We need a digital metal-gear mini servo for people who fly gliders and aerobatic models or build small robots. They want more torque than the plastic-geared ones give, without a bigger hole in the wing. Figure on 50,000 a year. At 6 V it has to give 0.71 N·m and swing 60° in 0.15 s. It also has to hold 2.4 kg on a 10 mm horn for as long as the pilot asks, and reach at least 70° to each side under command. Surfaces jam now and then, and that mustn't burn it out.

It drops into the usual tray: opening 30.7 × 14.4 mm, fixings 35.4 mm apart, with grommets that want a 4.6 mm hole and slide in through a 3.2 mm slot. There's 22 mm of room under the tray's top face and 17 mm above it. Customers keep their horns, so it needs the 25-tooth spline, 5.9 mm across, and an M3 horn screw. It plugs into a normal receiver: 4.8 to 6 V, servo pulses, a three-wire lead with a 2.54 mm socket. It's for the 21 g class, and 24 g is the most anyone will accept. Expect −10 to 50 °C, dust, wet grass and the odd splash, but no dunking.

We'll make it ourselves. We're a small-parts moulding shop. Our finest gear hob is module 0.3, and we can't ream or grind holes only a millimetre or two across, so plan around both.

# The design

**1. What the numbers ask for**

The output needs 0.71 N·m at stall and 60°/0.15 s = 400°/s, or 67 rpm. The lasting load is 2.4 kg × 9.81 × 10 mm = 0.235 N·m, a third of stall. A 10 mm horn pulls with 71 N at stall. The end stops must take the full stall torque too.

**2. A motor that stands up**

The tray allows a case 13.9 wide. With 0.8 walls that leaves 12.3 inside, so the motor is 12 across. It is 14 long and stands shaft up beside the position sensor. Lying down it would save only 2 mm of height, and would need a right-angle mesh at full motor speed.

The brushed motor gives 4.5 mN·m at 1.6 A, and about 4.2 at the 1.5 A that lead and bridge let through. It runs free at 19,500 rpm. With 261 : 1 and 90% per mesh, 4.2 × 261 × 0.66 gives 0.72 N·m. The required speed asks 17,400 rpm, which leaves 11% of the free speed for drag and starting from rest.

**3. 261 : 1 in 13.5 mm**

Four meshes have centre distances of 6.3, 6.5, 6.5 and 7.2. Laid in a row they would take 26.5 between motor and output, but these axes are 13.5 apart. So the train folds back. The first and third gears share one centre pin, and the second turns above the motor.

| Mesh | Module | Teeth | Force at stall |
|---|---|---|---|
| 1 | 0.2 | 9 : 54 | 4.7 N |
| 2 | 0.2 | 13 : 52 | 16 N |
| 3 | 0.25 | 9 : 43 | 65 N |
| 4 | 0.4 | 11 : 25 | 142 N |

The first force is 4.2 mN·m over a 0.9 mm pitch radius and the last is 0.71 N·m over 5 mm; the two between allow for the mesh losses. Hobbing at module 0.3 loses: even with 9-tooth pinions, the first three meshes at these centres bring the total to only about 119 : 1. We therefore mould each wheel and its pinion as one piece in 16MnCr5 by metal injection moulding, and case-harden it.

The output wheel, 10.46 across, clears the end wall by 0.2. The 11.02 wheels on the centre pin clear the output shaft by about the same. There is no room for larger ones.

**4. Pins where they fit, journals where they don't**

The centre pin is 1.5 across and hardened. The last mesh loads it with 151 N, 1.75 from the upper bush's face on a 7.6 span, and the third mesh pushes the same way. Together they bend it with about 240 N·mm, or 720 MPa; a 1 mm pin would see over 2,000. A 2 mm pin would leave only 0.11 of steel under the first pinion's teeth, where 1.5 leaves 0.36.

The second pinion has a root of only 1.83, so it is solid and turns on its own journals in two flanged brass bushes. The pin's ends slide into brass bushes, so the cover comes off for a gear change. The two small running bores are broached while soft and gauged after hardening.

**5. An output shaft held on both sides**

The upper ball bearing is 6 × 10 × 2.5, because it must pass over the 5.9 spline. The lower, 2.5 × 8 × 2.5, is sunk below the deck so that the first wheel passes over it. They sit 11.8 apart, centre to centre. If horn and gear pull the same way at stall, the upper one sees about 210 N. The lower one sees an estimated 135 N with the shaft driven onto a stop. Both need their static ratings confirmed by the supplier.

Wheel, shaft, spline and stop fin are one piece, so no joint carries the torque. At the spline's root, 5.3 across round the M3 thread, torsion is about 27 MPa.

**6. Stops beyond the commanded travel**

A fin under the output wheel meets two ribs of the middle case at ±90°, at a mean radius of 4.6. Stall torque makes that about 154 N on roughly 1 × 2.8 mm, or 55 MPa. Whether the ribs bear it, damp and at 50 °C, is still to be calculated. Ribs standing free would bend, so they meet the fin low down, where the side walls and a tail along the rim back them. Firmware ends the travel at ±80°.

**7. Reading the angle without play**

A 9 mm, 5 kΩ potentiometer sits under the output shaft. A magnetic sensor wouldn't wear, but the motor can is 7.5 from that axis and its stray field would have to be kept out. An acetal coupler nips a flat on each shaft and has 0.3 clear at each end, so the output shaft can't push on the sensor's shoulder.

**8. Three case pieces, four screws**

The case is PA6-GF30. The middle piece carries motor, sensor and lower seats. The top cover carries the upper seats and the tray ears. The bottom cover closes over the board. Four 1.5 × 25 screws run from below through the lower two into the top cover, with their heads in corner notches inside the outline.

The gears accept centres 0.06 wide or 0.04 close, so the cover registers on the middle case with only 0.02 of play a side, and seat axes are held within 0.04. At those limits two seats use up the 0.04, and the motor pinion can be bonded nearly as far off again: it must be centred in a jig. Such seats are closer than ordinary moulding gives. The moulds are cut steel-safe, corrected, and each lot is gauged.

**9. Board, lead and weather**

The board lies flat with its parts down, in 1.3 of room for parts up to 1 high. It carries the controller, a 3.3 V regulator and a MOSFET bridge. Motor tabs and sensor pins solder straight into it, so the only wires inside are the lead's own three. Firmware sums the winding's heat and cuts a jam to a third of the drive after 2 s.

The flat lead leaves through a rubber sleeve squeezed in a notch. With the sleeve the servo is 31.8 long, so it enters the 30.7 opening tilted, lead first. An O-ring squeezed 17% seals the shaft. The seams are stepped only in places, without a gasket.

**Making**

- Case pieces: injection moulded, 0.5° draft on the main walls, bearing and bush seats formed to size on their own pins.
- Gears: metal injection moulded and case-hardened. The output and second gears have ground journals; the output gear is also faced, tapped and nickel plated.
- Coupler moulded, sleeve pressed in rubber, insulator and label die cut.
- Control board: two-layer FR4, with all its parts on one side.
- Bought: motor, potentiometer, bearings, bushes, pin, O-ring, screws, and lead with socket.

**Assembly and service**

1. Press two bushes and the lower bearing into the middle case.
2. Bond the pinion to the motor in a centring jig, stick on the insulator, and glue the motor in from below. A peg in its one locating hole sets the polarity.
3. Lower the first gear beside the bridge, slide it 1.1 sideways, and insert the pin.
4. Stack the second, third and output gears; grease them.
5. Fit bushes, O-ring and bearing to the top cover, and lower it on.
6. Turn over. Add coupler and potentiometer; glue the potentiometer once centred.
7. Fit the board with its lead and sleeve, and solder its five joints from outside.
8. Close the bottom cover, drive the screws, test, and label.

For a gear change, take out the screws and lift the top cover. The glued motor isn't a service part.

**Check against the brief**

- 0.71 N·m at 6 V: not shown; to be tested. The 0.72 rests on a guessed 90% per mesh: 89% gives 0.69, which needs a stronger motor. Flank pressure in the last two meshes is estimated at over 1,700 MPa, so they bear a limited number of full stalls. That number must be found, and the faces widened if it's too low.
- 60° in 0.15 s: to be tested, with 11% of motor speed in hand; if that's too little, it needs a faster motor.
- 2.4 kg at 10 mm: not shown. The drive's lasting rating, 0.24 N·m against 0.235, is assumed. The winding takes about 0.5 A and 0.9 W; its temperature at 50 °C is to be worked out and tested. If it's too hot, it needs a motor with lower losses.
- 70° each way: met, 80°.
- Jam: to be tested. Only firmware guards the winding. Its rise in 2 s at 8.4 W needs working out, and the cut must come sooner if that's too high.
- Tray: met for case and fixings. The case has 1.5 and 0.5 to spare in the opening; the ear holes are 4.6, 35.4 apart, with 3.2 slots. The tilted way in past the sleeve has only an estimated 0.3 to spare; to be tested.
- Room: met for the servo itself, 19.4 below the ears' underside and 15.3 above it. That leaves 1.7 over the spline, and an M3 pan head alone takes 2.4. The buyer has yet to say whether the 17 counts screw and grommets; if so, the ears must move up the case, which has 2.6 to spare below.
- Horn, supply and socket: met, with 25 teeth 5.9 across, M3, 4.8 to 6 V and three ways at 2.54.
- Mass: an estimated 23 to 24 g with the lead, against 24; to be weighed, and the wheels' webs thinned if it's over.
- −10 to 50 °C, dust and splashes: to be tested. The seams are the weak point, and I claim no water rating. If they leak, they need a gasket, which isn't in the model yet.
- 50,000 a year and shop limits: the teeth are moulded and the bores broached, so the limits are met. The volume isn't shown until moulds and furnaces are sized. The first lots must show how far hardening moves the small bores, and that the case's seats hold their 0.04.
- Backlash, an estimated 1.4° at the output, comes from running clearances in four small meshes. It stays open until the buyer says whether a control surface can have it; if not, the last two meshes and their seats must be made closer.

design.py (build123d, millimetres) builds the pieces and their assembly, and ends with product, the parts list, where each made piece names the folder of its shop programs. Its other words: bodies: what moves as one, the first standing still; joins: how the copies of a body hold; joints: a tree, each at 0 in the pose drawn; stops: copies that meet at the end of a range; couples: gears, screws, belts and cables; cables: drawn only; order: each copy with the way it comes from, and how far; show: about six seconds of the product at work; stands: false if it is held, hung or bolted down; mounted: what a wall, door or bench holds; yearly: how many are made in a year; spec: the ratings, loads, sizes and flows of such a product; drives: what moves each axis; tools: tool points with their payload; tolerances: datums, sizes and fits that matter, by piece. Part 1 of 2:

FILE: design.py
"""Digital metal-gear mini servo, 21 g class: 0.71 N m and 0.15 s per 60 degrees at 6 V."""

from math import acos, cos, isclose, pi, radians, sin, tan
from typing import NamedTuple

from build123d import *


# Case
CASE_L, CASE_W, CASE_H = 29.2, 13.9, 31
CORNER_R = 0.7
EDGE_R, FOOT_R, SEAM_BREAK = 0.2, 0.5, 0.1
LOW_SEAM, TOP_SEAM = 6.7, 19.4
SHOULDER_Z, CROWN_Z = 28.8, 30.6
CROWN_R, CROWN_SLOPE, CROWN_EDGE_R = 6, 9, 0.4
RAMP_FOOT_X, RAMP_TOP_X = -14.1, -12.4
BOSS_D = 9
EAR_SPAN, EAR_T, EAR_R, EAR_BLEND_R = 40, 2.3, 2, 0.4
EAR_PITCH, EAR_HOLE_D, EAR_SLOT = 35.4, 4.6, 3.2  # for a tray opening of 30.7 x 14.4, which the sleeve passes with the servo tilted, lead first
LABEL_L, LABEL_W, LABEL_T, LABEL_R, LABEL_X = 13.3, 10.2, 0.1, 0.5, -4.6
LABEL_MARGIN = 0.1  # of its recess
WALL, DRAFT = 0.8, 0.5
RIM_H, RIM_T, RIM_PLAY, RIM_DRAFT = 0.8, 0.7, 0.1, 3
REGISTER_PLAY = 0.02  # of the upper rim, which sets the cover's seats over the deck's
PRESS, SLIP, RUN = 0.03, 0.02, 0.015  # interference, glued or pushed fit, and running play, on the diameter
LEAD_IN, FLARE, INSIDE_R = 0.3, 0.15, 0.3  # a seat's mouth: depth and widening on the radius; inside corners

# Case screws, thread-forming 1.5 x 25
SCREW_X, SCREW_Y, SCREW_SEAT_Z = 12.95, 5.3, 1.3
HEAD_D, HEAD_H, NOTCH_R = 2.85, 1.25, 1.55
SCREW_D, SCREW_L, POINT_D, POINT_L = 1.5, 25, 0.3, 1.2
RECESS_L, RECESS_W, RECESS_DEPTH = 1.5, 0.35, 0.75
SCREW_HOLE_D, PILOT_D, PILOT_TOP_Z, POST_R, COVER_POST_R = 1.7, 1.2, 27, 1.65, 1.55
CORNER_PATCH = 8  # a square that takes in a screw post and the corner behind it
SCREWS = [(sx * SCREW_X, sy * SCREW_Y) for sx in (-1, 1) for sy in (-1, 1)]

# Output shaft: 25T servo spline, 5.9 across, tapped M3
OUTPUT_X = 8.3
SPLINE_TEETH, SPLINE_D, SPLINE_ROOT_D, SPLINE_LAND = 25, 5.9, 5.3, 0.12
SPLINE_FOOT_Z, SPLINE_TOP_Z = 31.8, 34.7
SPLINE_NOSE_D, SPLINE_NOSE_H, COLLAR_Z = 5.2, 0.7, 31.3
THREAD_D, THREAD_PITCH, THREAD_MOUTH_D = 3, 0.5, 3.8
THREAD_DEPTH, TAP_DRILL_DEPTH, DRILL_POINT = 5, 7, 118
SHAFT_HOLE_D = 6.2
TRAVEL, COMMANDED = 90, 80  # to each side: to the hard stops, and as far as the controller goes


class Gear(NamedTuple):
    module: float
    teeth: int
    shift: float
    tip_d: float
    thinning: float  # its share of the backlash
    gap_first: bool  # a gap, not a tooth, points to +x at mid travel
    z0: float  # underside and top of the teeth above the case bottom
    z1: float

    @property
    def root_d(self):
        return self.module * (self.teeth - 2 * DEDENDUM + 2 * self.shift)

    @property
    def face(self):
        return self.z1 - self.z0


class Bearing(NamedTuple):
    bore: float
    outside: float
    width: float
    z: float  # underside above the case bottom

    @property
    def top(self):
        return self.z + self.width


def centres(driver, driven):
    return driver.module * (driver.teeth + driven.teeth) / 2


# Motor, board and the insulator between them, which set the height of the deck
BOARD_Z, BOARD_T, INSULATOR_T, MOTOR_L, DECK_T = 2.1, 0.8, 0.3, 14, 0.9
MOTOR_FACE_Z = BOARD_Z + BOARD_T + INSULATOR_T + MOTOR_L
DECK_Z = MOTOR_FACE_Z + DECK_T

# Gear train, 261 : 1 in four meshes; each keeps a contact ratio over 1 with its centres 0.06 wide, and runs free with them 0.04 close
# The fast teeth are finer than the shop's hobs, so each wheel is moulded in steel in one with its pinion
PRESSURE_ANGLE = 20
DEDENDUM, ROOT_ROUND = 1.3, 0.3  # in modules: depth under the pitch line, height of the rounded root
MOTOR_PINION = Gear(0.2, 9, 0.4, 2.34, 0, False, 18.05, 19.15)
FIRST_WHEEL = Gear(0.2, 54, -0.4, 11.02, 0.05, True, 18.3, 19)
FIRST_PINION = Gear(0.2, 13, 0.4, 3.16, 0, True, 20.15, 21.55)
SECOND_WHEEL = Gear(0.2, 52, -0.4, 10.64, 0.05, True, 20.4, 21.3)
SECOND_PINION = Gear(0.25, 9, 0.45, 2.93, 0, False, SECOND_WHEEL.z1, 23.75)
THIRD_WHEEL = Gear(0.25, 43, -0.45, 11.02, 0.04, False, 21.6, 23.6)
THIRD_PINION = Gear(0.4, 11, 0.4, 5.46, 0.015, False, THIRD_WHEEL.z1, 27.1)
OUTPUT_WHEEL = Gear(0.4, 25, -0.4, 10.46, 0.015, False, 23.9, 27)
CENTRE_X = OUTPUT_X - centres(THIRD_PINION, OUTPUT_WHEEL)
SECOND_X = CENTRE_X - centres(SECOND_PINION, THIRD_WHEEL)
MOTOR_X = CENTRE_X - centres(MOTOR_PINION, FIRST_WHEEL)
TOOTH_CHAMFER = 0.1
HUB_BORE_D, HUB_D = 6.5, 7.7  # the first wheel's hollow hub stands over the pin's boss
END_PLAY, END_FLOAT = 0.05, 0.2  # under each gear; in all, along each axis
GEAR_GAP = 0.2
FIRST_GEAR_SIDESTEP = 1.1  # it goes down beside the bridge and slides under

# The first and third gears turn on the centre pin; the second pinion is solid, and turns on journals of its own
PIN_D, CENTRE_PIN_L, CENTRE_PIN_Z, PIN_CHAMFER = 1.5, 12, 17.6, 0.2
GEAR_BORE_D, JOURNAL_D = PIN_D + RUN, PIN_D - RUN  # the bores are too small to ream or grind: broached to size before hardening, and gauged after it
GEAR_BORE_BAND, PINION_BORE_BAND = 0.03, 0.055  # over size, after hardening: the running bores and the motor pinion's bonded one
BUSH_D, BUSH_PRESS, PIN_BUSH_L, BUSH_CHAMFER = 2.5, 0.02, 2, 0.08
JOURNAL_BUSH_L, BUSH_FLANGE_D, BUSH_FLANGE_T = 1, 3.2, 0.2
CENTRE_THRUST_Z = (CENTRE_PIN_Z + PIN_BUSH_L, THIRD_PINION.z1 + END_FLOAT - 2 * END_PLAY)  # faces of the lower and the upper bush
SECOND_THRUST_Z = (SECOND_WHEEL.z0 - END_PLAY, SECOND_PINION.z1 + END_FLOAT - END_PLAY)
JOURNAL_Z = (SECOND_WHEEL.z0 - JOURNAL_BUSH_L, SECOND_THRUST_Z[1] + JOURNAL_BUSH_L + LEAD_IN)  # ends of the second gear

# Bridge and bosses
PIN_BOSS_D, CENTRE_BOSS_Z = BUSH_D + 2 * WALL, 19.5
BRIDGE_D, BRIDGE_EYE_D, BRIDGE_SHUT_OFF = 5.8, 4, 3
BRIDGE_UNDER_Z, BRIDGE_TOP_Z = SECOND_THRUST_Z[0] - JOURNAL_BUSH_L, SECOND_THRUST_Z[0] - BUSH_FLANGE_T
COVER_BOSS_Z, COVER_RIB_Z = SECOND_THRUST_Z[1] + BUSH_FLANGE_T, 24.6
PIN_RELIEF_D, PIN_ROOF_Z = 1.7, 29.9
SEAT_SIZE, SEAT_POSITION, SEAT_HEIGHT = "JS9", 0.04, 0.04  # a seat's bore, the zone of its axis, plus or minus on its height; the moulds are cut steel-safe and corrected to these

# Open bearings MR106 and MR82, O-ring and stop
UPPER_BEARING = Bearing(6, 10, 2.5, 27.3)
LOWER_BEARING = Bearing(2.5, 8, 2.5, 15.5)
CAGE_SINK = 0.15
CEILING_Z = CROWN_Z - LABEL_T - WALL
RING_RELIEF_D, RING_RELIEF_H = 7.8, 0.1
O_RING_CORD, GLAND_D, GLAND_TOP_Z = 0.6, 7, 30.55
SHAFT_SHOULDER_D, NECK_D, SHAFT_FOOT_Z = 6.8, 3, 13.4
SHAFT_SHOULDER_Z = (LOWER_BEARING.top + END_PLAY, UPPER_BEARING.z + END_PLAY - END_FLOAT)
SHAFT_FLAT, SHAFT_FLAT_L = 0.85, 2  # from the axis; length
STOP_FIN_W, STOP_FIN_R, STOP_FIN_Z = 1.2, 5.15, 18.4  # the fin reaches down to the deck, so that the ribs are met where the side walls back them
STOP_RIB_L, STOP_RIB_Y0, STOP_RIB_Y1, STOP_RIB_Z, STOP_TAIL_L = 3.5, 3.8, 6.05, 21.2, 3

# Motor, potentiometer and coupler
MOTOR_D, MOTOR_BUSH_D, MOTOR_BUSH_H, MOTOR_SHAFT_D = 12, 4, 0.6, 0.8
MOTOR_TAB_X, MOTOR_TAB_W, MOTOR_TAB_T, TAIL_Z = 4, 0.9, 0.2, 1.6  # the tabs leave through the plastic end cap; they and the sensor's pins end at this height
MOTOR_ROOM_D, MOTOR_FRONT_T, MOTOR_CAP_T, MOTOR_THRUST_T = 8.8, 0.9, 1.6, 0.5
MOTOR_KEY_Y, MOTOR_KEY_HOLE_D, MOTOR_PEG_D, MOTOR_PEG_L = 3.8, 1.2, 1.1, 0.7  # one peg in the can's one hole sets the tabs, and their polarity
STACK_D, STACK_L, WINDING_D, WINDING_L = 8.4, 7.1, 6.6, 9.1
SPACER_D, SPACER_L, COMMUTATOR_D, COMMUTATOR_L = 2, 0.25, 2.2, 2
MOTOR_SHAFT_FLAT = 0.3  # from the axis
GLUE_GAP = 0.15  # on the diameter
CRADLE_D, CRADLE_Z, CRADLE_GAP, CRADLE_FOOT = CASE_W, 10, 5, 9.6
INSULATOR_NOTCH_W = 3
POT_D, POT_H, POT_FACE_Z, POT_BUSH_D, POT_BUSH_H = 9, 3.2, 10.6, 5, 0.6
POT_KEY_L, POT_KEY_W = 5.1, 6.7  # it floats 0.25 to each side between the screw posts
POT_SHAFT_D, POT_SHAFT_FLAT, POT_SHAFT_TOP_Z = 2, 0.5, 13.1
POT_PIN_Y, POT_PIN_PITCH, POT_PIN_W, POT_PIN_T = -3.4, 2, 0.6, 0.25
TUBE_BORE_D, TUBE_D = POT_BUSH_D + 2 * GLUE_GAP, 7.3  # the coupler centres the potentiometer before its glue sets
SEAT_WEB_W = 3  # ties the lower bearing's seat to the end wall
COUPLER_D, COUPLER_Z, COUPLER_L = 4.6, 11.7, 3.5
COUPLER_FLOAT, COUPLER_NIP = 0.3, 0.04

# Board, with its chips facing down, none over 1 high; it lies on the insulator and on two pegged legs of the middle case
BOARD_L, BOARD_W, BOARD_PLAY, BOARD_R = 26.6, 11.4, 0.4, 0.3
LEG_X, LEG_T, LEG_Y0, LEG_Y1 = 5.5, 1.2, 4.2, 6
PEG_Y, PEG_D, PEG_L, PEG_NOTCH_W = 5.4, 0.85, 0.7, 1
LEDGE_Z, LEDGE_R = BOARD_Z - 0.2, 2.45  # in a knock the ledges catch the board before any part meets the floor
TAB_HOLE_D, LEAD_HOLE_D, SENSOR_HOLE_D = 1.2, 0.8, 1
LEAD_PAD_X, LEAD_PAD_PITCH = 9.4, 1.7

# Lead, sleeve and three-way servo socket of 2.54 pitch
WIRE_D = 1.1
SLEEVE_Z = 5.3
SLEEVE_FLANGE_W, SLEEVE_FLANGE_H, SLEEVE_FLANGE_T = 6.2, 4, 0.9
SLEEVE_NECK_W, SLEEVE_NOSE_L, SLEEVE_R = 5, 1.7, 0.5
SLEEVE_NECK_H = 2 * (LOW_SEAM - SLEEVE_Z)
SLEEVE_NIP = 0.2  # on each side: the notch squeezes the rubber by a fifth, and so clamps the lead
PLUG_L, PLUG_W, PLUG_T, PLUG_PITCH = 14.5, 7.9, 2.7, 2.54
PLUG_KEY, PLUG_WIRE_HOLE, PLUG_WIRE_DEPTH, PLUG_PIN_HOLE, PLUG_PIN_DEPTH = 0.6, 1.6, 2, 0.9, 6
LATCH_L, LATCH_W, LATCH_DEPTH = 4, 1.4, 0.3
BEND_R, LEAD_SAG, LEAD_SLOPE = 4 * WIRE_D, 0.8, 0.2
LOOP_R, LOOP_X = 3 * WIRE_D, (-7, 14, -3, 17, 1)
PLUG_X, PLUG_Y = 10, 2 * BEND_R + 2 * len(LOOP_X) * LOOP_R

UP = (Align.CENTER, Align.CENTER, Align.MIN)
DOWN = (Align.CENTER, Align.CENTER, Align.MAX)


def lean(height):
    """How far a drafted wall leans in over that height."""
    return height * tan(radians(DRAFT))


def level(z):
    return Plane.XY.offset(z)


def polar(r, angle):
    return r * cos(angle), r * sin(angle)


def corners(r, z=0):
    """Four patches that lie round the screws at radius r and run out past the case's corners."""
    with BuildSketch(level(z)) as patches:
        with GridLocations(2 * (SCREW_X - r) + CORNER_PATCH, 2 * (SCREW_Y - r) + CORNER_PATCH, 2, 2):
            RectangleRounded(CORNER_PATCH, CORNER_PATCH, r)
    return patches.sketch


def edges_at(builder, z):
    return [edge for edge in builder.edges() if all(isclose(v.Z, z, abs_tol=1e-3) for v in edge.vertices())]


def mouth_of(builder, end):
    """The edges of the bore in the lowest (0) or highest (-1) face."""
    return builder.faces().sort_by(Axis.Z)[end].inner_wires()[0].edges()


def outline(inset, z, post_r=0):
    """The case's plan at height z, set in by inset, less the screw posts if they have a radius."""
    with BuildSketch(level(z)) as plan:
        RectangleRounded(CASE_L - 2 * inset, CASE_W - 2 * inset, max(CORNER_R - inset, INSIDE_R))
        if post_r:
            add(corners(post_r), mode=Mode.SUBTRACT)
    return plan.sketch


def flank(gear):
    """(radius, angle from the tooth's middle) up one involute flank."""
    alpha = radians(PRESSURE_ANGLE)
    pitch_r = gear.module * gear.teeth / 2
    thickness = gear.module * (pi / 2 + 2 * gear.shift * tan(alpha)) - gear.thinning

    def half_angle(r):
        roll = acos(min(pitch_r * cos(alpha) / r, 1))
        return thickness / (2 * pitch_r) + tan(alpha) - alpha - tan(roll) + roll

    foot_r = gear.root_d / 2 + ROOT_ROUND * gear.module
    return [(r, half_angle(r)) for r in (foot_r + (gear.tip_d / 2 - foot_r) * k / 6 for k in range(7))]


def teeth(gear, z):
    """The plan of a spur gear at height z."""
    points = flank(gear)
    (foot_r, foot_a), (tip_r, tip_a), step = points[0], points[-1], 2 * pi / gear.teeth
    with BuildSketch(level(z)) as plan:
        with BuildLine():
            for a in ((k + gear.gap_first / 2) * step for k in range(gear.teeth)):
                Spline([polar(r, a - half) for r, half in points])
                ThreePointArc(polar(tip_r, a - tip_a), polar(tip_r, a), polar(tip_r, a + tip_a))
                Spline([polar(r, a + half) for r, half in reversed(points)])
                ThreePointArc(polar(foot_r, a + foot_a), polar(gear.root_d / 2, a + step / 2), polar(foot_r, a + step - foot_a))
        make_face()
    return plan.sketch


def spline_points():
    """Corners of the serration, two at each tip and two at each root."""
    step = 2 * pi / SPLINE_TEETH
    tip, root = SPLINE_LAND / SPLINE_D, step / 2 - SPLINE_LAND / SPLINE_ROOT_D
    tooth = [(SPLINE_ROOT_D, -root), (SPLINE_D, -tip), (SPLINE_D, tip), (SPLINE_ROOT_D, root)]
    return [polar(d / 2, k * step + a) for k in range(SPLINE_TEETH) for d, a in tooth]


def section(points):
    """A half section through (radius, z) points, to be revolved about z."""
    with BuildSketch(Plane.XZ) as half:
        with BuildLine():
            Polyline(points, close=True)
        make_face()
    return half.sketch


def flatted(d, flat, z):
    """A D profile with its flat toward +x."""
    with BuildSketch(level(z)) as plan:
        Circle(d / 2)
        with Locations((flat + d / 2, 0)):
            Rectangle(d, d, mode=Mode.SUBTRACT)
    return plan.sketch


def bush_seat(mouth, floor):
    """The bore for a bush, with a lead-in at its mouth."""
    r, inward = (BUSH_D - BUSH_PRESS) / 2, 1 if floor > mouth else -1
    with BuildPart(mode=Mode.PRIVATE) as seat:
        revolve(section([(0, mouth), (r + FLARE / 2, mouth), (r, mouth + inward * FLARE), (r, floor), (0, floor)]))
    return seat.part


def make_top_cover():
    under_shoulder = SHOULDER_Z - WALL
    with BuildPart() as cover:
        # Shell and ears
        extrude(outline(0, TOP_SEAM), SHOULDER_Z - TOP_SEAM, taper=DRAFT)
        fillet(cover.edges().group_by(Axis.Z)[-1], EDGE_R)
        with BuildPart() as ears:
            with BuildSketch(level(TOP_SEAM)):
                RectangleRounded(EAR_SPAN, CASE_W, EAR_R)
            extrude(amount=EAR_T, taper=DRAFT)
            with BuildSketch(level(TOP_SEAM)):
                with GridLocations(EAR_PITCH, 0, 2, 1):
                    Circle(EAR_HOLE_D / 2)
                with GridLocations(EAR_SPAN, 0, 2, 1):
                    Rectangle(EAR_HOLE_D, EAR_SLOT)
            extrude(amount=EAR_T, taper=-DRAFT, mode=Mode.SUBTRACT)
            fillet(ears.edges().group_by(Axis.Z)[-1], EDGE_R)

        # Blend from each ear up into the end wall
        with BuildSketch(Plane.XZ) as blends:
            with Locations((0, TOP_SEAM)):
                Trapezoid(CASE_L, 2 * EAR_T, 90 - DRAFT, align=(Align.CENTER, Align.MIN))
                Rectangle(CASE_L + 2 * EAR_BLEND_R, EAR_T, align=(Align.CENTER, Align.MIN))
            fillet(blends.vertices().group_by(Axis.Y)[1].sort_by(Axis.X)[1:3], EAR_BLEND_R)
        extrude(amount=CASE_W / 2 - CORNER_R, both=True)

        # Raised crown with its ramp, and the boss round the shaft
        with BuildPart() as crown:
            with BuildSketch(level(SHOULDER_Z)):
                with BuildLine():
                    Polyline((OUTPUT_X, CROWN_R), (-CASE_L / 2, CROWN_R), (-CASE_L / 2, -CROWN_R), (OUTPUT_X, -CROWN_R))
                    ThreePointArc((OUTPUT_X, -CROWN_R), (OUTPUT_X + CROWN_R, 0), (OUTPUT_X, CROWN_R))
                make_face()
            extrude(amount=CROWN_Z - SHOULDER_Z, taper=CROWN_SLOPE)
            ramp = Plane((RAMP_FOOT_X, 0, SHOULDER_Z), z_dir=(SHOULDER_Z - CROWN_Z, 0, RAMP_TOP_X - RAMP_FOOT_X))
            split(bisect_by=ramp, keep=Keep.BOTTOM)
            fillet([e for e in crown.edges() if e.center().Z > SHOULDER_Z + EDGE_R], CROWN_EDGE_R)
        with Locations((OUTPUT_X, 0, CROWN_Z)):
            Cylinder(BOSS_D / 2, CASE_H - CROWN_Z, align=UP)
        fillet(cover.edges().group_by(Axis.Z)[-1], EDGE_R)

        # Recess for the label
        with BuildSketch(level(CROWN_Z)):
            with Locations((LABEL_X, 0)):
                RectangleRounded(LABEL_L + 2 * LABEL_MARGIN, LABEL_W + 2 * LABEL_MARGIN, LABEL_R + LABEL_MARGIN)
        extrude(amount=-LABEL_T, mode=Mode.SUBTRACT)
        skin = cover.part

        # Gear room
        extrude(outline(WALL, TOP_SEAM, COVER_POST_R), UPPER_BEARING.z - TOP_SEAM, taper=DRAFT, mode=Mode.SUBTRACT)

        # Pocket under shoulder and crown, beside the seats of bearing and centre pin
        inset = WALL + RIM_PLAY
        pockets = (
            (CASE_W / 2 - inset, inset - CASE_L / 2, OUTPUT_X - UPPER_BEARING.outside / 2 + WALL, under_shoulder),
            (CROWN_R - WALL - INSIDE_R, RAMP_TOP_X + CROWN_EDGE_R, CENTRE_X + PIN_BOSS_D / 2, CEILING_Z),
        )
        for half_w, x0, x1, z1 in pockets:
            with BuildSketch(level(UPPER_BEARING.z)):
                with Locations((x0, 0)):
                    Rectangle(x1 - x0, 2 * half_w, align=(Align.MIN, Align.CENTER))
                add(outline(inset, 0, COVER_POST_R + RIM_PLAY), mode=Mode.INTERSECT)
                with Locations((OUTPUT_X, 0)):
                    Circle(UPPER_BEARING.outside / 2 + WALL, mode=Mode.SUBTRACT)
                with Locations((CENTRE_X + PIN_BOSS_D / 2, 0)):
                    SlotCenterToCenter(PIN_BOSS_D, PIN_BOSS_D, mode=Mode.SUBTRACT)
            extrude(amount=z1 - UPPER_BEARING.z, taper=DRAFT, mode=Mode.SUBTRACT)

        # Boss of the second gear, tied to the side walls by a rib
        with Locations((SECOND_X, 0, COVER_BOSS_Z)):
            Cone(PIN_BOSS_D / 2, PIN_BOSS_D / 2 + lean(CEILING_Z - COVER_BOSS_Z), CEILING_Z - COVER_BOSS_Z, align=UP)
        with BuildSketch(Plane.XZ):
            with Locations((SECOND_X, COVER_RIB_Z)):
                Trapezoid(WALL + 2 * lean(CEILING_Z - COVER_RIB_Z), CEILING_Z - COVER_RIB_Z, 90 + DRAFT, align=(Align.CENTER, Align.MIN))
        rib = extrude(amount=CASE_W / 2, both=True, mode=Mode.PRIVATE)
        add(rib & skin)

        # Bearing seat, O-ring gland and shaft hole
        seat_r, seat_z = (UPPER_BEARING.outside - PRESS) / 2, UPPER_BEARING.top
        with Locations((OUTPUT_X, 0)):
            add(revolve(section([
                (0, UPPER_BEARING.z), (seat_r + FLARE, UPPER_BEARING.z), (seat_r, UPPER_BEARING.z + LEAD_IN), (seat_r, seat_z),
                (RING_RELIEF_D / 2, seat_z), (RING_RELIEF_D / 2, seat_z + RING_RELIEF_H), (GLAND_D / 2, seat_z + RING_RELIEF_H),
                (GLAND_D / 2, GLAND_TOP_Z), (SHAFT_HOLE_D / 2, GLAND_TOP_Z), (SHAFT_HOLE_D / 2, CASE_H), (0, CASE_H)]), mode=Mode.PRIVATE), mode=Mode.SUBTRACT)

        # Seats of the bushes, with room beyond them for pin and journal, and screw pilots
        with Locations((CENTRE_X, 0)):
            add(bush_seat(UPPER_BEARING.z, CENTRE_THRUST_Z[1] + PIN_BUSH_L), mode=Mode.SUBTRACT)
        with Locations((CENTRE_X, 0, PIN_ROOF_Z)):
            Cylinder(PIN_RELIEF_D / 2, PIN_BUSH_L, align=DOWN, mode=Mode.SUBTRACT)
        with Locations((SECOND_X, 0)):
            add(bush_seat(COVER_BOSS_Z, JOURNAL_Z[1]), mode=Mode.SUBTRACT)
        with Locations((SECOND_X, 0, JOURNAL_Z[1])):
            core_r, depth = (BUSH_D - BUSH_PRESS) / 2, CEILING_Z - JOURNAL_Z[1]
            Cone(core_r, core_r - lean(depth), depth, align=UP, mode=Mode.SUBTRACT)
        with Locations(*[(x, y, TOP_SEAM) for x, y in SCREWS]):
            Cylinder(PILOT_D / 2, PILOT_TOP_Z - TOP_SEAM, align=UP, mode=Mode.SUBTRACT)
            Cone(SCREW_HOLE_D / 2, PILOT_D / 2, 2 * LEAD_IN, align=UP, mode=Mode.SUBTRACT)
    return cover.part


def pinion_pocket():
    """The room under the bridge for the motor's bush and pinion."""
    foot_r = (MOTOR_BUSH_D + SLIP) / 2
    top_r = foot_r - (BRIDGE_UNDER_Z - DECK_Z) * tan(radians(BRIDGE_SHUT_OFF))
    with BuildPart() as pocket:
        revolve(section([
            (0, MOTOR_FACE_Z), (foot_r + FLARE, MOTOR_FACE_Z), (foot_r, MOTOR_FACE_Z + FLARE), (foot_r, DECK_Z),
            (top_r, BRIDGE_UNDER_Z), (0, BRIDGE_UNDER_Z)]))
    return pocket.part


def peg(d, z, length):
    """A peg that hangs from z, with a tapered tip."""
    with BuildPart(mode=Mode.PRIVATE) as part:
        revolve(section([(0, z), (d / 2, z), (d / 2, z - length + LEAD_IN), (d / 2 - FLARE, z - length), (0, z - length)]))
    return part.part


def wheel_room(z):
    """What the first wheel sweeps, in place and on its way there."""
    with BuildSketch(level(z)) as plan:
        with Locations((CENTRE_X + (FIRST_GEAR_SIDESTEP - GEAR_GAP / 2) / 2, 0)):
            SlotCenterToCenter(FIRST_GEAR_SIDESTEP - GEAR_GAP / 2, FIRST_WHEEL.tip_d + 2 * GEAR_GAP)
    return plan.sketch


def make_middle_case():
    post_foot_z, rim_top_z, board_top_z = LOW_SEAM + RIM_H + RIM_PLAY, TOP_SEAM + RIM_H, BOARD_Z + BOARD_T
    rim_post_r, deck_r = COVER_POST_R + REGISTER_PLAY, CASE_W / 2 - WALL - RIM_T
    with BuildPart() as case:
        extrude(outline(0, LOW_SEAM), TOP_SEAM - LOW_SEAM, taper=DRAFT)
        chamfer(case.edges().group_by(Axis.Z)[-1], SEAM_BREAK)

        # Rim that locates the top cover; it ends against the two posts beside the output
        with BuildSketch(level(TOP_SEAM)):
            add(outline(WALL + REGISTER_PLAY, 0, rim_post_r))
            with Locations((SCREW_X - rim_post_r, 0)):
                Rectangle(CASE_L, CASE_W, align=(Align.MIN, Align.CENTER), mode=Mode.SUBTRACT)
        extrude(amount=RIM_H, taper=RIM_DRAFT)

        # Sunk gear deck, round where the stop fin swings and scooped for the first wheel
        with BuildSketch(level(DECK_Z)):
            add(outline(WALL + RIM_T, 0, rim_post_r + RIM_T))
            with Locations((OUTPUT_X, 0)):
                Rectangle(CASE_L, CASE_W, align=(Align.MIN, Align.CENTER), mode=Mode.SUBTRACT)
                Circle(deck_r)
            add(wheel_room(0))
        extrude(amount=rim_top_z - DECK_Z, taper=-DRAFT, mode=Mode.SUBTRACT)
        fillet(edges_at(case, DECK_Z), EDGE_R)

        # Room for motor and sensor, with a recess under each screw post and a lead-in on the two beside the sensor
        extrude(outline(WALL, LOW_SEAM), post_foot_z - LOW_SEAM, taper=DRAFT, mode=Mode.SUBTRACT)
        extrude(outline(WALL, LOW_SEAM, POST_R), MOTOR_FACE_Z - LOW_SEAM, taper=DRAFT, mode=Mode.SUBTRACT)
        with BuildSketch(Plane.YZ.offset(SCREW_X - POST_R)):
            with Locations((0, post_foot_z)):
                Trapezoid(2 * (SCREW_Y - POST_R + LEAD_IN), 2 * LEAD_IN, 60, align=(Align.CENTER, Align.MIN))
        extrude(amount=CASE_L / 2 - WALL - SCREW_X + POST_R, mode=Mode.SUBTRACT)

        # Motor cradle with its peg
        with BuildSketch(level(MOTOR_FACE_Z)):
            with Locations((MOTOR_X, 0)):
                Circle(CRADLE_D / 2)
                Rectangle(CRADLE_FOOT, CASE_W)
                Circle((MOTOR_D + GLUE_GAP) / 2, mode=Mode.SUBTRACT)
                Rectangle(CRADLE_GAP, 2 * CASE_W, mode=Mode.SUBTRACT)
            Rectangle(CASE_L, CASE_W - WALL, mode=Mode.INTERSECT)
        extrude(amount=CRADLE_Z - MOTOR_FACE_Z, taper=DRAFT)
        with Locations((MOTOR_X, MOTOR_KEY_Y)):
            add(peg(MOTOR_PEG_D, MOTOR_FACE_Z, MOTOR_PEG_L))

        # Housing of the lower bearing, tied to three walls, and the sensor tube
        with BuildSketch(level(MOTOR_FACE_Z)):
            with Locations((OUTPUT_X, 0)):
                Circle(LOWER_BEARING.outside / 2 + WALL)
                Rectangle(CASE_L / 2 - WALL / 2 - OUTPUT_X, SEAT_WEB_W, align=(Align.MIN, Align.CENTER))
            with Locations((LEG_X, 0)):
                Rectangle(LEG_T, CASE_W - WALL)
        extrude(amount=LOWER_BEARING.z - WALL - MOTOR_FACE_Z, taper=DRAFT)
        with BuildSketch(level(MOTOR_FACE_Z)):
            with Locations((OUTPUT_X, 0)):
                Circle(TUBE_D / 2)
        extrude(amount=POT_FACE_Z - MOTOR_FACE_Z, taper=DRAFT)

        # A rib on each side wall runs on past the seam as a leg for the board, and ends in a peg
        for y1, z in (((CASE_W - WALL) / 2, LOW_SEAM), (LEG_Y1, board_top_z)):
            with BuildSketch(level(MOTOR_FACE_Z)):
                with Locations((LEG_X, 0)):
                    with GridLocations(0, LEG_Y0 + y1, 1, 2):
                        Rectangle(LEG_T, y1 - LEG_Y0)
            extrude(amount=z - MOTOR_FACE_Z, taper=DRAFT)
        with Locations((LEG_X, PEG_Y), (LEG_X, -PEG_Y)):
            add(peg(PEG_D, board_top_z, PEG_L))

        # Bridge over the motor pinion, and the boss of the centre pin, each with the seat of a bush
        with BuildSketch(level(DECK_Z)):
            with Locations((MOTOR_X, 0)):
                Circle(BRIDGE_D / 2)
            add(wheel_room(0), mode=Mode.SUBTRACT)
        extrude(amount=BRIDGE_TOP_Z - DECK_Z, taper=DRAFT)
        for x, d, z0, z1 in ((SECOND_X, BRIDGE_EYE_D, BRIDGE_UNDER_Z, BRIDGE_TOP_Z), (CENTRE_X, PIN_BOSS_D, DECK_Z, CENTRE_BOSS_Z)):
            with Locations((x, 0, z0)):
                Cone(d / 2, d / 2 - lean(z1 - z0), z1 - z0, align=UP)
        with Locations((MOTOR_X, 0)):
            add(pinion_pocket(), mode=Mode.SUBTRACT)
        for x, mouth, floor in ((SECOND_X, BRIDGE_TOP_Z, BRIDGE_UNDER_Z), (CENTRE_X, CENTRE_BOSS_Z, CENTRE_PIN_Z)):
            with Locations((x, 0)):
                add(bush_seat(mouth, floor), mode=Mode.SUBTRACT)

        # Two stop ribs, hollowed to clear the first wheel, each with a tail along the rim that takes the pull
        with BuildSketch(level(DECK_Z)):
            with Locations((OUTPUT_X - STOP_FIN_W / 2 + lean(OUTPUT_WHEEL.z0 - DECK_Z), 0)):
                for y0, length, end in ((STOP_RIB_Y0, STOP_RIB_L, Align.MAX), (deck_r, STOP_TAIL_L, Align.MIN)):
                    with GridLocations(0, y0 + STOP_RIB_Y1, 1, 2):
                        Rectangle(length, STOP_RIB_Y1 - y0, align=(end, Align.CENTER))
            add(wheel_room(0), mode=Mode.SUBTRACT)
        extrude(amount=STOP_RIB_Z - DECK_Z, taper=DRAFT)

        # Bore of the tube, seat of the lower bearing and its way in between the ribs, screw holes
        seat_r, bore_r = (LOWER_BEARING.outside - PRESS) / 2, TUBE_BORE_D / 2
        with Locations((OUTPUT_X, 0)):
            add(revolve(section([
                (0, POT_FACE_Z), (bore_r + FLARE, POT_FACE_Z), (bore_r, POT_FACE_Z + LEAD_IN), (bore_r - lean(LOWER_BEARING.z - POT_FACE_Z), LOWER_BEARING.z),
                (seat_r, LOWER_BEARING.z), (seat_r, DECK_Z - LEAD_IN), (seat_r + FLARE, DECK_Z),
                (seat_r + FLARE + lean(STOP_RIB_Z - DECK_Z), STOP_RIB_Z), (0, STOP_RIB_Z)]), mode=Mode.PRIVATE), mode=Mode.SUBTRACT)
        with Locations(*[(x, y, post_foot_z) for x, y in SCREWS]):
            Cylinder(SCREW_HOLE_D / 2, TOP_SEAM - post_foot_z, align=UP, mode=Mode.SUBTRACT)
    return case.part


def sleeve_plan(width, height, x):
    with BuildSketch(Plane.YZ.offset(x)) as plan:
        RectangleRounded(width, height, SLEEVE_R)
    return plan.sketch


def lead_plan(x):
    """The section of the flat lead: three wires and the webs between them."""
    with BuildSketch(Plane.YZ.offset(x)) as plan:
        with GridLocations(2 * WIRE_D, 0, 2, 1):
            Circle(WIRE_D / 2)
        Rectangle(2 * WIRE_D, WIRE_D / 2)
        Circle(WIRE_D / 2)
    return plan.sketch


def make_bottom_cover():
    with BuildPart() as cover:
        extrude(outline(0, LOW_SEAM), -LOW_SEAM, taper=DRAFT)
        fillet(cover.edges().group_by(Axis.Z)[0], FOOT_R)
        chamfer(cover.edges().group_by(Axis.Z)[-1], SEAM_BREAK)
        extrude(corners(NOTCH_R, SCREW_SEAT_Z), -SCREW_SEAT_Z, taper=-DRAFT, mode=Mode.SUBTRACT)

        # Tray with a ledge for the board at each screw post
        extrude(outline(WALL, LOW_SEAM, POST_R), LEDGE_Z - LOW_SEAM, taper=DRAFT, mode=Mode.SUBTRACT)
        extrude(outline(WALL + lean(LOW_SEAM - LEDGE_Z), LEDGE_Z, LEDGE_R), WALL - LEDGE_Z, taper=DRAFT, mode=Mode.SUBTRACT)
        fillet(edges_at(cover, WALL), EDGE_R)

        # An angle on each post locates the middle case
        with BuildSketch(level(LOW_SEAM)):
            add(corners(POST_R))
            add(corners(SCREW_HOLE_D / 2), mode=Mode.SUBTRACT)
            add(outline(WALL + RIM_PLAY, 0), mode=Mode.INTERSECT)
        extrude(amount=RIM_H)
        with Locations(*[(x, y, SCREW_SEAT_Z) for x, y in SCREWS]):
            Cylinder(SCREW_HOLE_D / 2, LOW_SEAM - SCREW_SEAT_Z, align=UP, mode=Mode.SUBTRACT)

        # Notch for the lead's sleeve
        with BuildSketch(Plane.YZ.offset(CASE_L / 2)):
            with Locations((0, LOW_SEAM)):
                RectangleRounded(SLEEVE_NECK_W, 2 * SLEEVE_NECK_H, SLEEVE_R)
        extrude(amount=-2 * WALL, mode=Mode.SUBTRACT)
    return cover.part


def make_label():
    with BuildPart() as label:
        with BuildSketch():
            RectangleRounded(LABEL_L, LABEL_W, LABEL_R)
        extrude(amount=LABEL_T)
    return label.part


def make_motor_insulator():
    """Double-sided adhesive film between the motor and the board's copper, notched for the tabs."""
    with BuildPart() as disc:
        with BuildSketch():
            Circle(MOTOR_D / 2)
            with GridLocations(2 * MOTOR_TAB_X + INSULATOR_NOTCH_W, 0, 2, 1):
                SlotCenterToCenter(INSULATOR_NOTCH_W, INSULATOR_NOTCH_W, mode=Mode.SUBTRACT)
        extrude(amount=INSULATOR_T)
    return disc.part


def make_lead_sleeve():
    """Its origin lies on the lead, in the outer face of the end wall."""
    groove = WALL + lean(LOW_SEAM)
    with BuildPart() as sleeve:
        extrude(sleeve_plan(SLEEVE_NECK_W, SLEEVE_NECK_H, 0), SLEEVE_FLANGE_T + SLEEVE_NOSE_L)
        fillet(sleeve.edges().group_by(Axis.X)[-1], LEAD_IN)
        extrude(sleeve_plan(SLEEVE_FLANGE_W, SLEEVE_FLANGE_H, 0), SLEEVE_FLANGE_T)
        extrude(sleeve_plan(SLEEVE_NECK_W + 2 * SLEEVE_NIP, SLEEVE_NECK_H + 2 * SLEEVE_NIP, 0), -groove)
        extrude(sleeve_plan(SLEEVE_FLANGE_W, SLEEVE_FLANGE_H, -groove), -WALL)
        extrude(lead_plan(0), SLEEVE_FLANGE_T + SLEEVE_NOSE_L, both=True, mode=Mode.SUBTRACT)
    return sleeve.part


def output_gear(journal_stock=0, end_stock=0):
    """Wheel, shaft and spline before the thread is cut; z = 0 is the underside of the wheel."""
    upper_r, lower_r, z0 = UPPER_BEARING.bore / 2 + journal_stock, LOWER_BEARING.bore / 2 + journal_stock, OUTPUT_WHEEL.z0
    neck_z, shoulder_z = SHAFT_SHOULDER_Z
    top = SPLINE_TOP_Z + end_stock
    taper = lean(COLLAR_Z - shoulder_z) if journal_stock else 0
    profile = [
        (0, SHAFT_FOOT_Z), (lower_r - LEAD_IN, SHAFT_FOOT_Z), (lower_r, SHAFT_FOOT_Z + LEAD_IN), (lower_r + taper, neck_z), (NECK_D / 2 - lean(z0 - neck_z) / 2, neck_z),
        (NECK_D / 2, z0), (SHAFT_SHOULDER_D / 2, z0), (SHAFT_SHOULDER_D / 2, shoulder_z), (upper_r + taper, shoulder_z), (upper_r, COLLAR_Z),
        (SPLINE_D / 2, SPLINE_FOOT_Z), (SPLINE_D / 2, SPLINE_TOP_Z - SPLINE_NOSE_H), (SPLINE_NOSE_D / 2, SPLINE_TOP_Z)]
    profile += [(SPLINE_NOSE_D / 2, top), (0, top)] if end_stock else [(0, top)]
    with BuildPart() as gear:
        revolve(section([(r, z - z0) for r, z in profile]))
        with BuildSketch(level(top - z0)):
            Circle(SPLINE_D)
            Polygon(spline_points(), align=None, mode=Mode.SUBTRACT)
        extrude(amount=SPLINE_FOOT_Z - top, mode=Mode.SUBTRACT)

        # Wheel, stop fin and the flat for the coupler
        extrude(teeth(OUTPUT_WHEEL, 0), OUTPUT_WHEEL.face)
        with BuildSketch():
            RectangleRounded(STOP_FIN_R, STOP_FIN_W, FLARE, align=(Align.MIN, Align.CENTER))
        extrude(amount=STOP_FIN_Z - z0, taper=DRAFT)
        with Locations((SHAFT_FLAT, 0, SHAFT_FOOT_Z - z0)):
            Box(NECK_D, NECK_D, SHAFT_FLAT_L, align=(Align.MIN, Align.CENTER, Align.MIN), mode=Mode.SUBTRACT)
    return gear.part


def make_output_gear():
    top, core_r = SPLINE_TOP_Z - OUTPUT_WHEEL.z0, (THREAD_D - THREAD_PITCH) / 2
    point = core_r / tan(radians(DRILL_POINT / 2))
    with BuildPart() as gear:
        add(output_gear())

        # M3 for the horn's screw
        revolve(section([
            (0, top), (THREAD_MOUTH_D / 2, top), (THREAD_D / 2, top - (THREAD_MOUTH_D - THREAD_D) / 2), (THREAD_D / 2, top - THREAD_DEPTH),
            (core_r, top - THREAD_DEPTH), (core_r, top - TAP_DRILL_DEPTH), (0, top - TAP_DRILL_DEPTH - point)]), mode=Mode.SUBTRACT)
    return gear.part


def pinion(gear, z):
    """Pinion teeth from z up, chamfered at the end that slides into mesh."""
    tip_r, top = gear.tip_d / 2, z + gear.face
    with BuildPart() as part:
        extrude(teeth(gear, z), gear.face)
        revolve(section([(tip_r - TOOTH_CHAMFER, top), (tip_r + TOOTH_CHAMFER, top), (tip_r + TOOTH_CHAMFER, top - 2 * TOOTH_CHAMFER)]), mode=Mode.SUBTRACT)
    return part.part


def pin_bore(z0, z1, stock):
    """A running bore for the centre pin, with a lead-in at each end."""
    r, mouth_r, depth = GEAR_BORE_D / 2 - stock, GEAR_BORE_D / 2 + TOOTH_CHAMFER, TOOTH_CHAMFER + stock
    return section([(0, z0), (mouth_r, z0), (r, z0 + depth), (r, z1 - depth), (mouth_r, z1), (0, z1)])


def make_motor_pinion():
    with BuildPart() as gear:
        add(pinion(MOTOR_PINION, 0))
        extrude(flatted(MOTOR_SHAFT_D + SLIP, MOTOR_SHAFT_FLAT + SLIP / 2, 0), MOTOR_PINION.face, mode=Mode.SUBTRACT)
        chamfer(mouth_of(gear, 0), TOOTH_CHAMFER)
    return gear.part


def make_first_gear(bore_stock=0):
    hub_top, hub_ceiling = FIRST_PINION.z0 - FIRST_WHEEL.z0, CENTRE_THRUST_Z[0] + END_PLAY - FIRST_WHEEL.z0
    with BuildPart() as gear:
        extrude(teeth(FIRST_WHEEL, 0), FIRST_WHEEL.face)
        Cylinder(HUB_D / 2, hub_top, align=UP)
        fillet(gear.edges().group_by(Axis.Z)[-1], LEAD_IN)
        Cylinder(HUB_BORE_D / 2, hub_ceiling, align=UP, mode=Mode.SUBTRACT)
        add(pinion(FIRST_PINION, hub_top))
        revolve(pin_bore(hub_ceiling, hub_top + FIRST_PINION.face, bore_stock), mode=Mode.SUBTRACT)
    return gear.part


def second_gear(journal_stock=0):
    """Wheel, solid pinion and both journals; z = 0 is the underside of the wheel."""
    r, (foot, top) = JOURNAL_D / 2 + journal_stock, (z - SECOND_WHEEL.z0 for z in JOURNAL_Z)
    with BuildPart() as gear:
        extrude(teeth(SECOND_WHEEL, 0), SECOND_WHEEL.face)
        add(pinion(SECOND_PINION, SECOND_WHEEL.face))
        tip_r = JOURNAL_D / 2 - TOOTH_CHAMFER
        revolve(section([(0, foot), (tip_r, foot), (r, foot + TOOTH_CHAMFER), (r, top - LEAD_IN), (tip_r - TOOTH_CHAMFER, top), (0, top)]))
    return gear.part


def make_second_gear():
    with BuildPart() as gear:
        add(second_gear())
    return gear.part


def make_third_gear(bore_stock=0):
    with BuildPart() as gear:
        extrude(teeth(THIRD_WHEEL, 0), THIRD_WHEEL.face)
        add(pinion(THIRD_PINION, THIRD_WHEEL.face))
        revolve(pin_bore(0, THIRD_WHEEL.face + THIRD_PINION.face, bore_stock), mode=Mode.SUBTRACT)
    return gear.part


def make_coupler():
    step = SHAFT_FOOT_Z - COUPLER_Z
    with BuildPart() as coupler:
        Cone(COUPLER_D / 2, COUPLER_D / 2 + lean(COUPLER_L), COUPLER_L, align=UP)
        extrude(flatted(POT_SHAFT_D + SLIP, POT_SHAFT_FLAT - COUPLER_NIP, 0), step, mode=Mode.SUBTRACT)
        extrude(flatted(LOWER_BEARING.bore + SLIP, SHAFT_FLAT - COUPLER_NIP, step), COUPLER_L - step, mode=Mode.SUBTRACT)
        chamfer(mouth_of(coupler, -1), FLARE)
    return coupler.part


def make_motor_can():
    """Can with its locating hole, magnets, end cap and two solder tabs; z = 0 is its front face."""
    with BuildPart() as can:
        Cylinder(MOTOR_D / 2, MOTOR_L, align=DOWN)
        chamfer(can.edges().group_by(Axis.Z)[-1], LEAD_IN)
        Cylinder(MOTOR_BUSH_D / 2, MOTOR_BUSH_H, align=UP)
        with Locations((0, 0, -MOTOR_FRONT_T)):
            Cylinder(MOTOR_ROOM_D / 2, MOTOR_L - MOTOR_FRONT_T - MOTOR_CAP_T, align=DOWN, mode=Mode.SUBTRACT)
        with Locations((0, 0, MOTOR_BUSH_H)):
            Cylinder((MOTOR_SHAFT_D + RUN) / 2, MOTOR_BUSH_H + MOTOR_L - MOTOR_THRUST_T, align=DOWN, mode=Mode.SUBTRACT)
        with Locations((0, MOTOR_KEY_Y)):
            Cylinder(MOTOR_KEY_HOLE_D / 2, MOTOR_FRONT_T, align=DOWN, mode=Mode.SUBTRACT)
        with Locations((MOTOR_TAB_X, 0, -MOTOR_L), (-MOTOR_TAB_X, 0, -MOTOR_L)):
            Box(MOTOR_TAB_T, MOTOR_TAB_W, MOTOR_FACE_Z - MOTOR_L - TAIL_Z, align=DOWN)
    return can.part


def make_motor_rotor():
    """Shaft, wound armature and commutator; z = 0 is the can's front face."""
    foot, top = MOTOR_THRUST_T + END_PLAY - MOTOR_L, MOTOR_PINION.z1 - MOTOR_FACE_Z
    winding_top = -MOTOR_FRONT_T - END_PLAY - SPACER_L
    with BuildPart() as rotor:
        with Locations((0, 0, foot)):
            Cylinder(MOTOR_SHAFT_D / 2, top - foot, align=UP)
        with Locations((MOTOR_SHAFT_FLAT, 0, top)):
            Box(MOTOR_SHAFT_D, MOTOR_SHAFT_D, MOTOR_PINION.face, align=(Align.MIN, Align.CENTER, Align.MAX), mode=Mode.SUBTRACT)
        chamfer(rotor.edges().group_by(Axis.Z)[-1], TOOTH_CHAMFER / 2)
        with Locations((0, 0, winding_top)):
            Cylinder(SPACER_D / 2, SPACER_L, align=UP)
            Cylinder(WINDING_D / 2, WINDING_L, align=DOWN)
            Cylinder(COMMUTATOR_D / 2, WINDING_L + COMMUTATOR_L, align=DOWN)
        with Locations((0, 0, winding_top - WINDING_L / 2)):
            Cylinder(STACK_D / 2, STACK_L)
    return rotor.part


def make_potentiometer_body():
    """Body with three pins that reach through the board; z = 0 is the face that seats on the sensor tube."""
    with BuildPart() as body:
        with BuildSketch():
            Circle(POT_D / 2)
            Rectangle(POT_KEY_L, POT_KEY_W, align=(Align.MIN, Align.CENTER))
        extrude(amount=-POT_H)
        Cylinder(POT_BUSH_D / 2, POT_BUSH_H, align=UP)
        with Locations((0, 0, POT_BUSH_H)):
            Cylinder(POT_SHAFT_D / 2 + SLIP, POT_H, align=DOWN, mode=Mode.SUBTRACT)
        with Locations((0, POT_PIN_Y, -POT_H)):
            with GridLocations(POT_PIN_PITCH, 0, 3, 1):
                Box(POT_PIN_T, POT_PIN_W, POT_FACE_Z - POT_H - TAIL_Z, align=DOWN)
    return body.part


def make_potentiometer_shaft():
    shoulder, top = COUPLER_Z - COUPLER_FLOAT - POT_FACE_Z, POT_SHAFT_TOP_Z - POT_FACE_Z
    with BuildPart() as shaft:
        with Locations((0, 0, shoulder)):
            Cylinder(POT_SHAFT_D / 2, shoulder - POT_BUSH_H + POT_H - END_PLAY, align=DOWN)
        extrude(flatted(POT_SHAFT_D, POT_SHAFT_FLAT, shoulder), top - shoulder)
        chamfer(shaft.edges().group_by(Axis.Z)[-1], LEAD_IN)
    return shaft.part


# Solder holes, at their x and y in the case
TAB_PADS = [(MOTOR_X + side * MOTOR_TAB_X, 0) for side in (-1, 1)]
LEAD_PADS = [(LEAD_PAD_X, k * LEAD_PAD_PITCH) for k in (-1, 0, 1)]
SENSOR_PADS = [(OUTPUT_X + k * POT_PIN_PITCH, POT_PIN_Y) for k in (-1, 0, 1)]


def board_plan():
    with BuildSketch() as plan:
        Rectangle(BOARD_L, BOARD_W)
        add(corners(POST_R + BOARD_PLAY), mode=Mode.SUBTRACT)
        fillet([v for v in plan.vertices() if isclose(abs(v.X), BOARD_L / 2) or isclose(abs(v.Y), BOARD_W / 2)], BOARD_R)
        with Locations((LEG_X, 0)):
            with GridLocations(0, 2 * PEG_Y + PEG_NOTCH_W, 1, 2):
                SlotCenterToCenter(PEG_NOTCH_W, PEG_NOTCH_W, rotation=90, mode=Mode.SUBTRACT)
    return plan.sketch

def make_control_board():
    with BuildPart() as board:
        extrude(board_plan(), BOARD_T)
        for pads, d in ((TAB_PADS, TAB_HOLE_D), (LEAD_PADS, LEAD_HOLE_D), (SENSOR_PADS, SENSOR_HOLE_D)):
            with Locations(*[(x, -y) for x, y in pads]):  # the board lies face down
                Hole(d / 2)
    return board.part


def make_lead_socket():
    """Three-way servo socket; the wires enter at x = 0."""
    with BuildPart() as plug:
        Box(PLUG_L, PLUG_W, PLUG_T, align=(Align.MIN, Align.CENTER, Align.MIN))
        chamfer(plug.edges().filter_by(Axis.X).group_by(Axis.Z)[-1], PLUG_KEY)  # the key against plugging it in reversed
        with GridLocations(0, PLUG_PITCH, 1, 3):
            with Locations((0, 0, PLUG_T / 2)):
                Box(2 * PLUG_WIRE_DEPTH, PLUG_WIRE_HOLE, PLUG_WIRE_HOLE, mode=Mode.SUBTRACT)
            with Locations((PLUG_L, 0, PLUG_T / 2)):
                Box(2 * PLUG_PIN_DEPTH, PLUG_PIN_HOLE, PLUG_PIN_HOLE, mode=Mode.SUBTRACT)
            with Locations((PLUG_L / 2, 0, PLUG_T)):
                Box(LATCH_L, LATCH_W, LATCH_DEPTH, align=DOWN, mode=Mode.SUBTRACT)
    return plug.part


def bearing_ring(bearing, outer):
    """The inner ring, or the outer ring with balls and cage."""
    ring_t = (bearing.outside - bearing.bore) / 8
    inner_r, race_r = bearing.bore / 2 + ring_t, bearing.outside / 2 - ring_t
    with BuildPart() as ring:
        if outer:
            Cylinder(bearing.outside / 2, bearing.width, align=UP)
            with Locations((0, 0, 0), (0, 0, bearing.width)):
                Cylinder(race_r, 2 * CAGE_SINK, mode=Mode.SUBTRACT)
            Hole(inner_r + SLIP)
        else:
            Cylinder(inner_r, bearing.width, align=UP)
            Hole(bearing.bore / 2)
    return ring.part


def make_upper_bearing_outer_ring():
    return bearing_ring(UPPER_BEARING, True)


def make_upper_bearing_inner_ring():
    return bearing_ring(UPPER_BEARING, False)


def make_lower_bearing_outer_ring():
    return bearing_ring(LOWER_BEARING, True)


def make_lower_bearing_inner_ring():
    return bearing_ring(LOWER_BEARING, False)


def make_shaft_o_ring():
    with BuildPart() as ring:
        Torus((UPPER_BEARING.bore + O_RING_CORD) / 2, O_RING_CORD / 2)
    return ring.part


def make_centre_pin():
    with BuildPart() as pin:
        Cylinder(PIN_D / 2, CENTRE_PIN_L, align=UP)
        chamfer(pin.edges().filter_by(GeomType.CIRCLE), PIN_CHAMFER)
    return pin.part


def make_pin_bush():
    """z = 0 is its thrust face."""
    with BuildPart() as bush:
        Cylinder(BUSH_D / 2, PIN_BUSH_L, align=DOWN)
        Hole(PIN_D / 2)
        chamfer(bush.edges().filter_by(GeomType.CIRCLE), BUSH_CHAMFER)
    return bush.part


def make_journal_bush():
    """z = 0 is the thrust face of its flange."""
    with BuildPart() as bush:
        Cylinder(BUSH_D / 2, JOURNAL_BUSH_L, align=DOWN)
        Cylinder(BUSH_FLANGE_D / 2, BUSH_FLANGE_T, align=DOWN)
        Hole(PIN_D / 2)
        chamfer(mouth_of(bush, -1), BUSH_CHAMFER)
    return bush.part


def make_case_screw():
    with BuildPart() as screw:
        Cylinder(HEAD_D / 2, HEAD_H, align=UP)
        fillet(screw.edges().group_by(Axis.Z)[-1], HEAD_H / 2)
        revolve(section([(0, 0), (SCREW_D / 2, 0), (SCREW_D / 2, POINT_L - SCREW_L), (POINT_D / 2, -SCREW_L), (0, -SCREW_L)]))
        with Locations((0, 0, HEAD_H)):
            for turn in (0, 90):
                Box(RECESS_L, RECESS_W, RECESS_DEPTH, rotation=(0, 0, turn), align=DOWN, mode=Mode.SUBTRACT)
    return screw.part


def lead_wire(k, finish):
    """Wire k (-1, 0, 1) of the flat lead: from its pad through the sleeve, round the loops, into the socket."""
    y, nose_x, middle_z = k * WIRE_D, CASE_L / 2 + SLEEVE_FLANGE_T + SLEEVE_NOSE_L, 1.5 * WIRE_D
    aside, up = polar(y, pi / 4)  # half way through the twist
    way = [
        ([LEAD_PAD_X, k * LEAD_PAD_PITCH, BOARD_Z + BOARD_T], [1, 0, 2]),
        ([CASE_L / 2 - 2 * WALL, y, SLEEVE_Z], [1, 0, 0]),
        ([nose_x, y, SLEEVE_Z], [1, 0, 0]),
        ([nose_x + BEND_R - y, BEND_R, SLEEVE_Z - LEAD_SAG], [0, 1, -LEAD_SLOPE]),
        ([nose_x, 2 * BEND_R - y, SLEEVE_Z - 3 * LEAD_SAG], [-1, 0, -LEAD_SLOPE]),
        ([(nose_x + LOOP_X[0]) / 2, 2 * BEND_R - aside, middle_z + up], [-1, 0, 0]),
    ]
    for row, x in enumerate(LOOP_X):
        out, row_y = (-1) ** (row + 1), 2 * BEND_R + 2 * row * LOOP_R
        way += [
            ([x, row_y, middle_z + y], [out, 0, 0]),
            ([x + out * LOOP_R, row_y + LOOP_R, middle_z + y], [0, 1, 0]),
            ([x, row_y + 2 * LOOP_R, middle_z + y], [-out, 0, 0]),
        ]
    way.append(([PLUG_X + PLUG_WIRE_DEPTH - WIRE_D / 2, PLUG_Y + k * PLUG_PITCH, PLUG_T / 2], [1, 0, 0]))
    return {"d": WIRE_D, "finish": finish, "through": [["case", point, heading] for point, heading in way]}


if __name__ == "__main__":
    case_screw, pin_bush, journal_bush = make_case_screw(), make_pin_bush(), make_journal_bush()
    assembly = Compound(children=[
        Location((0, 0, 0)) * make_middle_case(),  # Middle case-1
        Location((0, 0, 0)) * make_top_cover(),  # Top cover-1
        Location((0, 0, 0)) * make_bottom_cover(),  # Bottom cover-1
        *[Location((x, y, SCREW_SEAT_Z), (180, 0, 0)) * case_screw for x, y in SCREWS],  # Case screw
        Location((LABEL_X, 0, CROWN_Z - LABEL_T)) * make_label(),  # Label-1
        Location((OUTPUT_X, 0, OUTPUT_WHEEL.z0)) * make_output_gear(),  # Output gear-1
        Location((OUTPUT_X, 0, UPPER_BEARING.z)) * make_upper_bearing_outer_ring(),  # Upper bearing outer ring-1
        Location((OUTPUT_X, 0, UPPER_BEARING.z)) * make_upper_bearing_inner_ring(),  # Upper bearing inner ring-1
        Location((OUTPUT_X, 0, LOWER_BEARING.z)) * make_lower_bearing_outer_ring(),  # Lower bearing outer ring-1
        Location((OUTPUT_X, 0, LOWER_BEARING.z)) * make_lower_bearing_inner_ring(),  # Lower bearing inner ring-1
        Location((OUTPUT_X, 0, GLAND_TOP_Z - O_RING_CORD / 2)) * make_shaft_o_ring(),  # Shaft O-ring-1
        Location((CENTRE_X, 0, CENTRE_PIN_Z)) * make_centre_pin(),  # Centre pin-1
        Location((CENTRE_X, 0, CENTRE_THRUST_Z[0])) * pin_bush,  # Pin bush-1
        Location((CENTRE_X, 0, CENTRE_THRUST_Z[1]), (180, 0, 0)) * pin_bush,  # Pin bush-2
        Location((SECOND_X, 0, SECOND_THRUST_Z[0])) * journal_bush,  # Journal bush-1
        Location((SECOND_X, 0, SECOND_THRUST_Z[1]), (180, 0, 0)) * journal_bush,  # Journal bush-2
        Location((CENTRE_X, 0, THIRD_WHEEL.z0)) * make_third_gear(),  # Third gear-1
        Location((SECOND_X, 0, SECOND_WHEEL.z0)) * make_second_gear(),  # Second gear-1
        Location((CENTRE_X, 0, FIRST_WHEEL.z0)) * make_first_gear(),  # First gear-1
        Location((MOTOR_X, 0, MOTOR_PINION.z0)) * make_motor_pinion(),  # Motor pinion-1
        Location((MOTOR_X, 0, MOTOR_FACE_Z)) * make_motor_can(),  # Motor can-1
        Location((MOTOR_X, 0, MOTOR_FACE_Z)) * make_motor_rotor(),  # Motor rotor-1
        Location((MOTOR_X, 0, BOARD_Z + BOARD_T)) * make_motor_insulator(),  # Motor insulator-1
        Location((OUTPUT_X, 0, COUPLER_Z)) * make_coupler(),  # Coupler-1
        Location((OUTPUT_X, 0, POT_FACE_Z)) * make_potentiometer_body(),  # Potentiometer body-1
        Location((OUTPUT_X, 0, POT_FACE_Z)) * make_potentiometer_shaft(),  # Potentiometer shaft-1
        Location((0, 0, BOARD_Z + BOARD_T), (180, 0, 0)) * make_control_board(),  # Control board-1
        Location((CASE_L / 2, 0, SLEEVE_Z)) * make_lead_sleeve(),  # Lead sleeve-1
        Location((PLUG_X, PLUG_Y, 0)) * make_lead_socket(),  # Lead socket-1
    ])

CASE_PLASTIC = {"material": "PA6-GF30", "finish": "#2b322e plastic"}
GEAR_STEEL = {"material": "case-hardening steel 16MnCr5", "finish": "steel"}
BUSH_BRASS = {"material": "brass C360", "finish": "brass"}
MOTOR = {"bought": "brushed DC motor 12 x 14, 6 V 1.6 A, 19500 rpm, 4.5 mN m stall, flatted shaft, locating hole, plastic end cap", "material": "steel"}
POTENTIOMETER = {"bought": "servo potentiometer 9 mm, 5 kohm linear, 220 degrees, long board pins"}
UPPER_RING = {"bought": "ball bearing MR106 6 x 10 x 2.5", "material": "bearing steel 100Cr6", "finish": "steel"}
LOWER_RING = {"bought": "ball bearing MR82 2.5 x 8 x 2.5", "material": "bearing steel 100Cr6", "finish": "steel"}
ABOVE, BELOW = [0, 0, 1], [0, 0, -1]

product = {
    "name": "Digital metal-gear mini servo",
    "yearly": 50000,
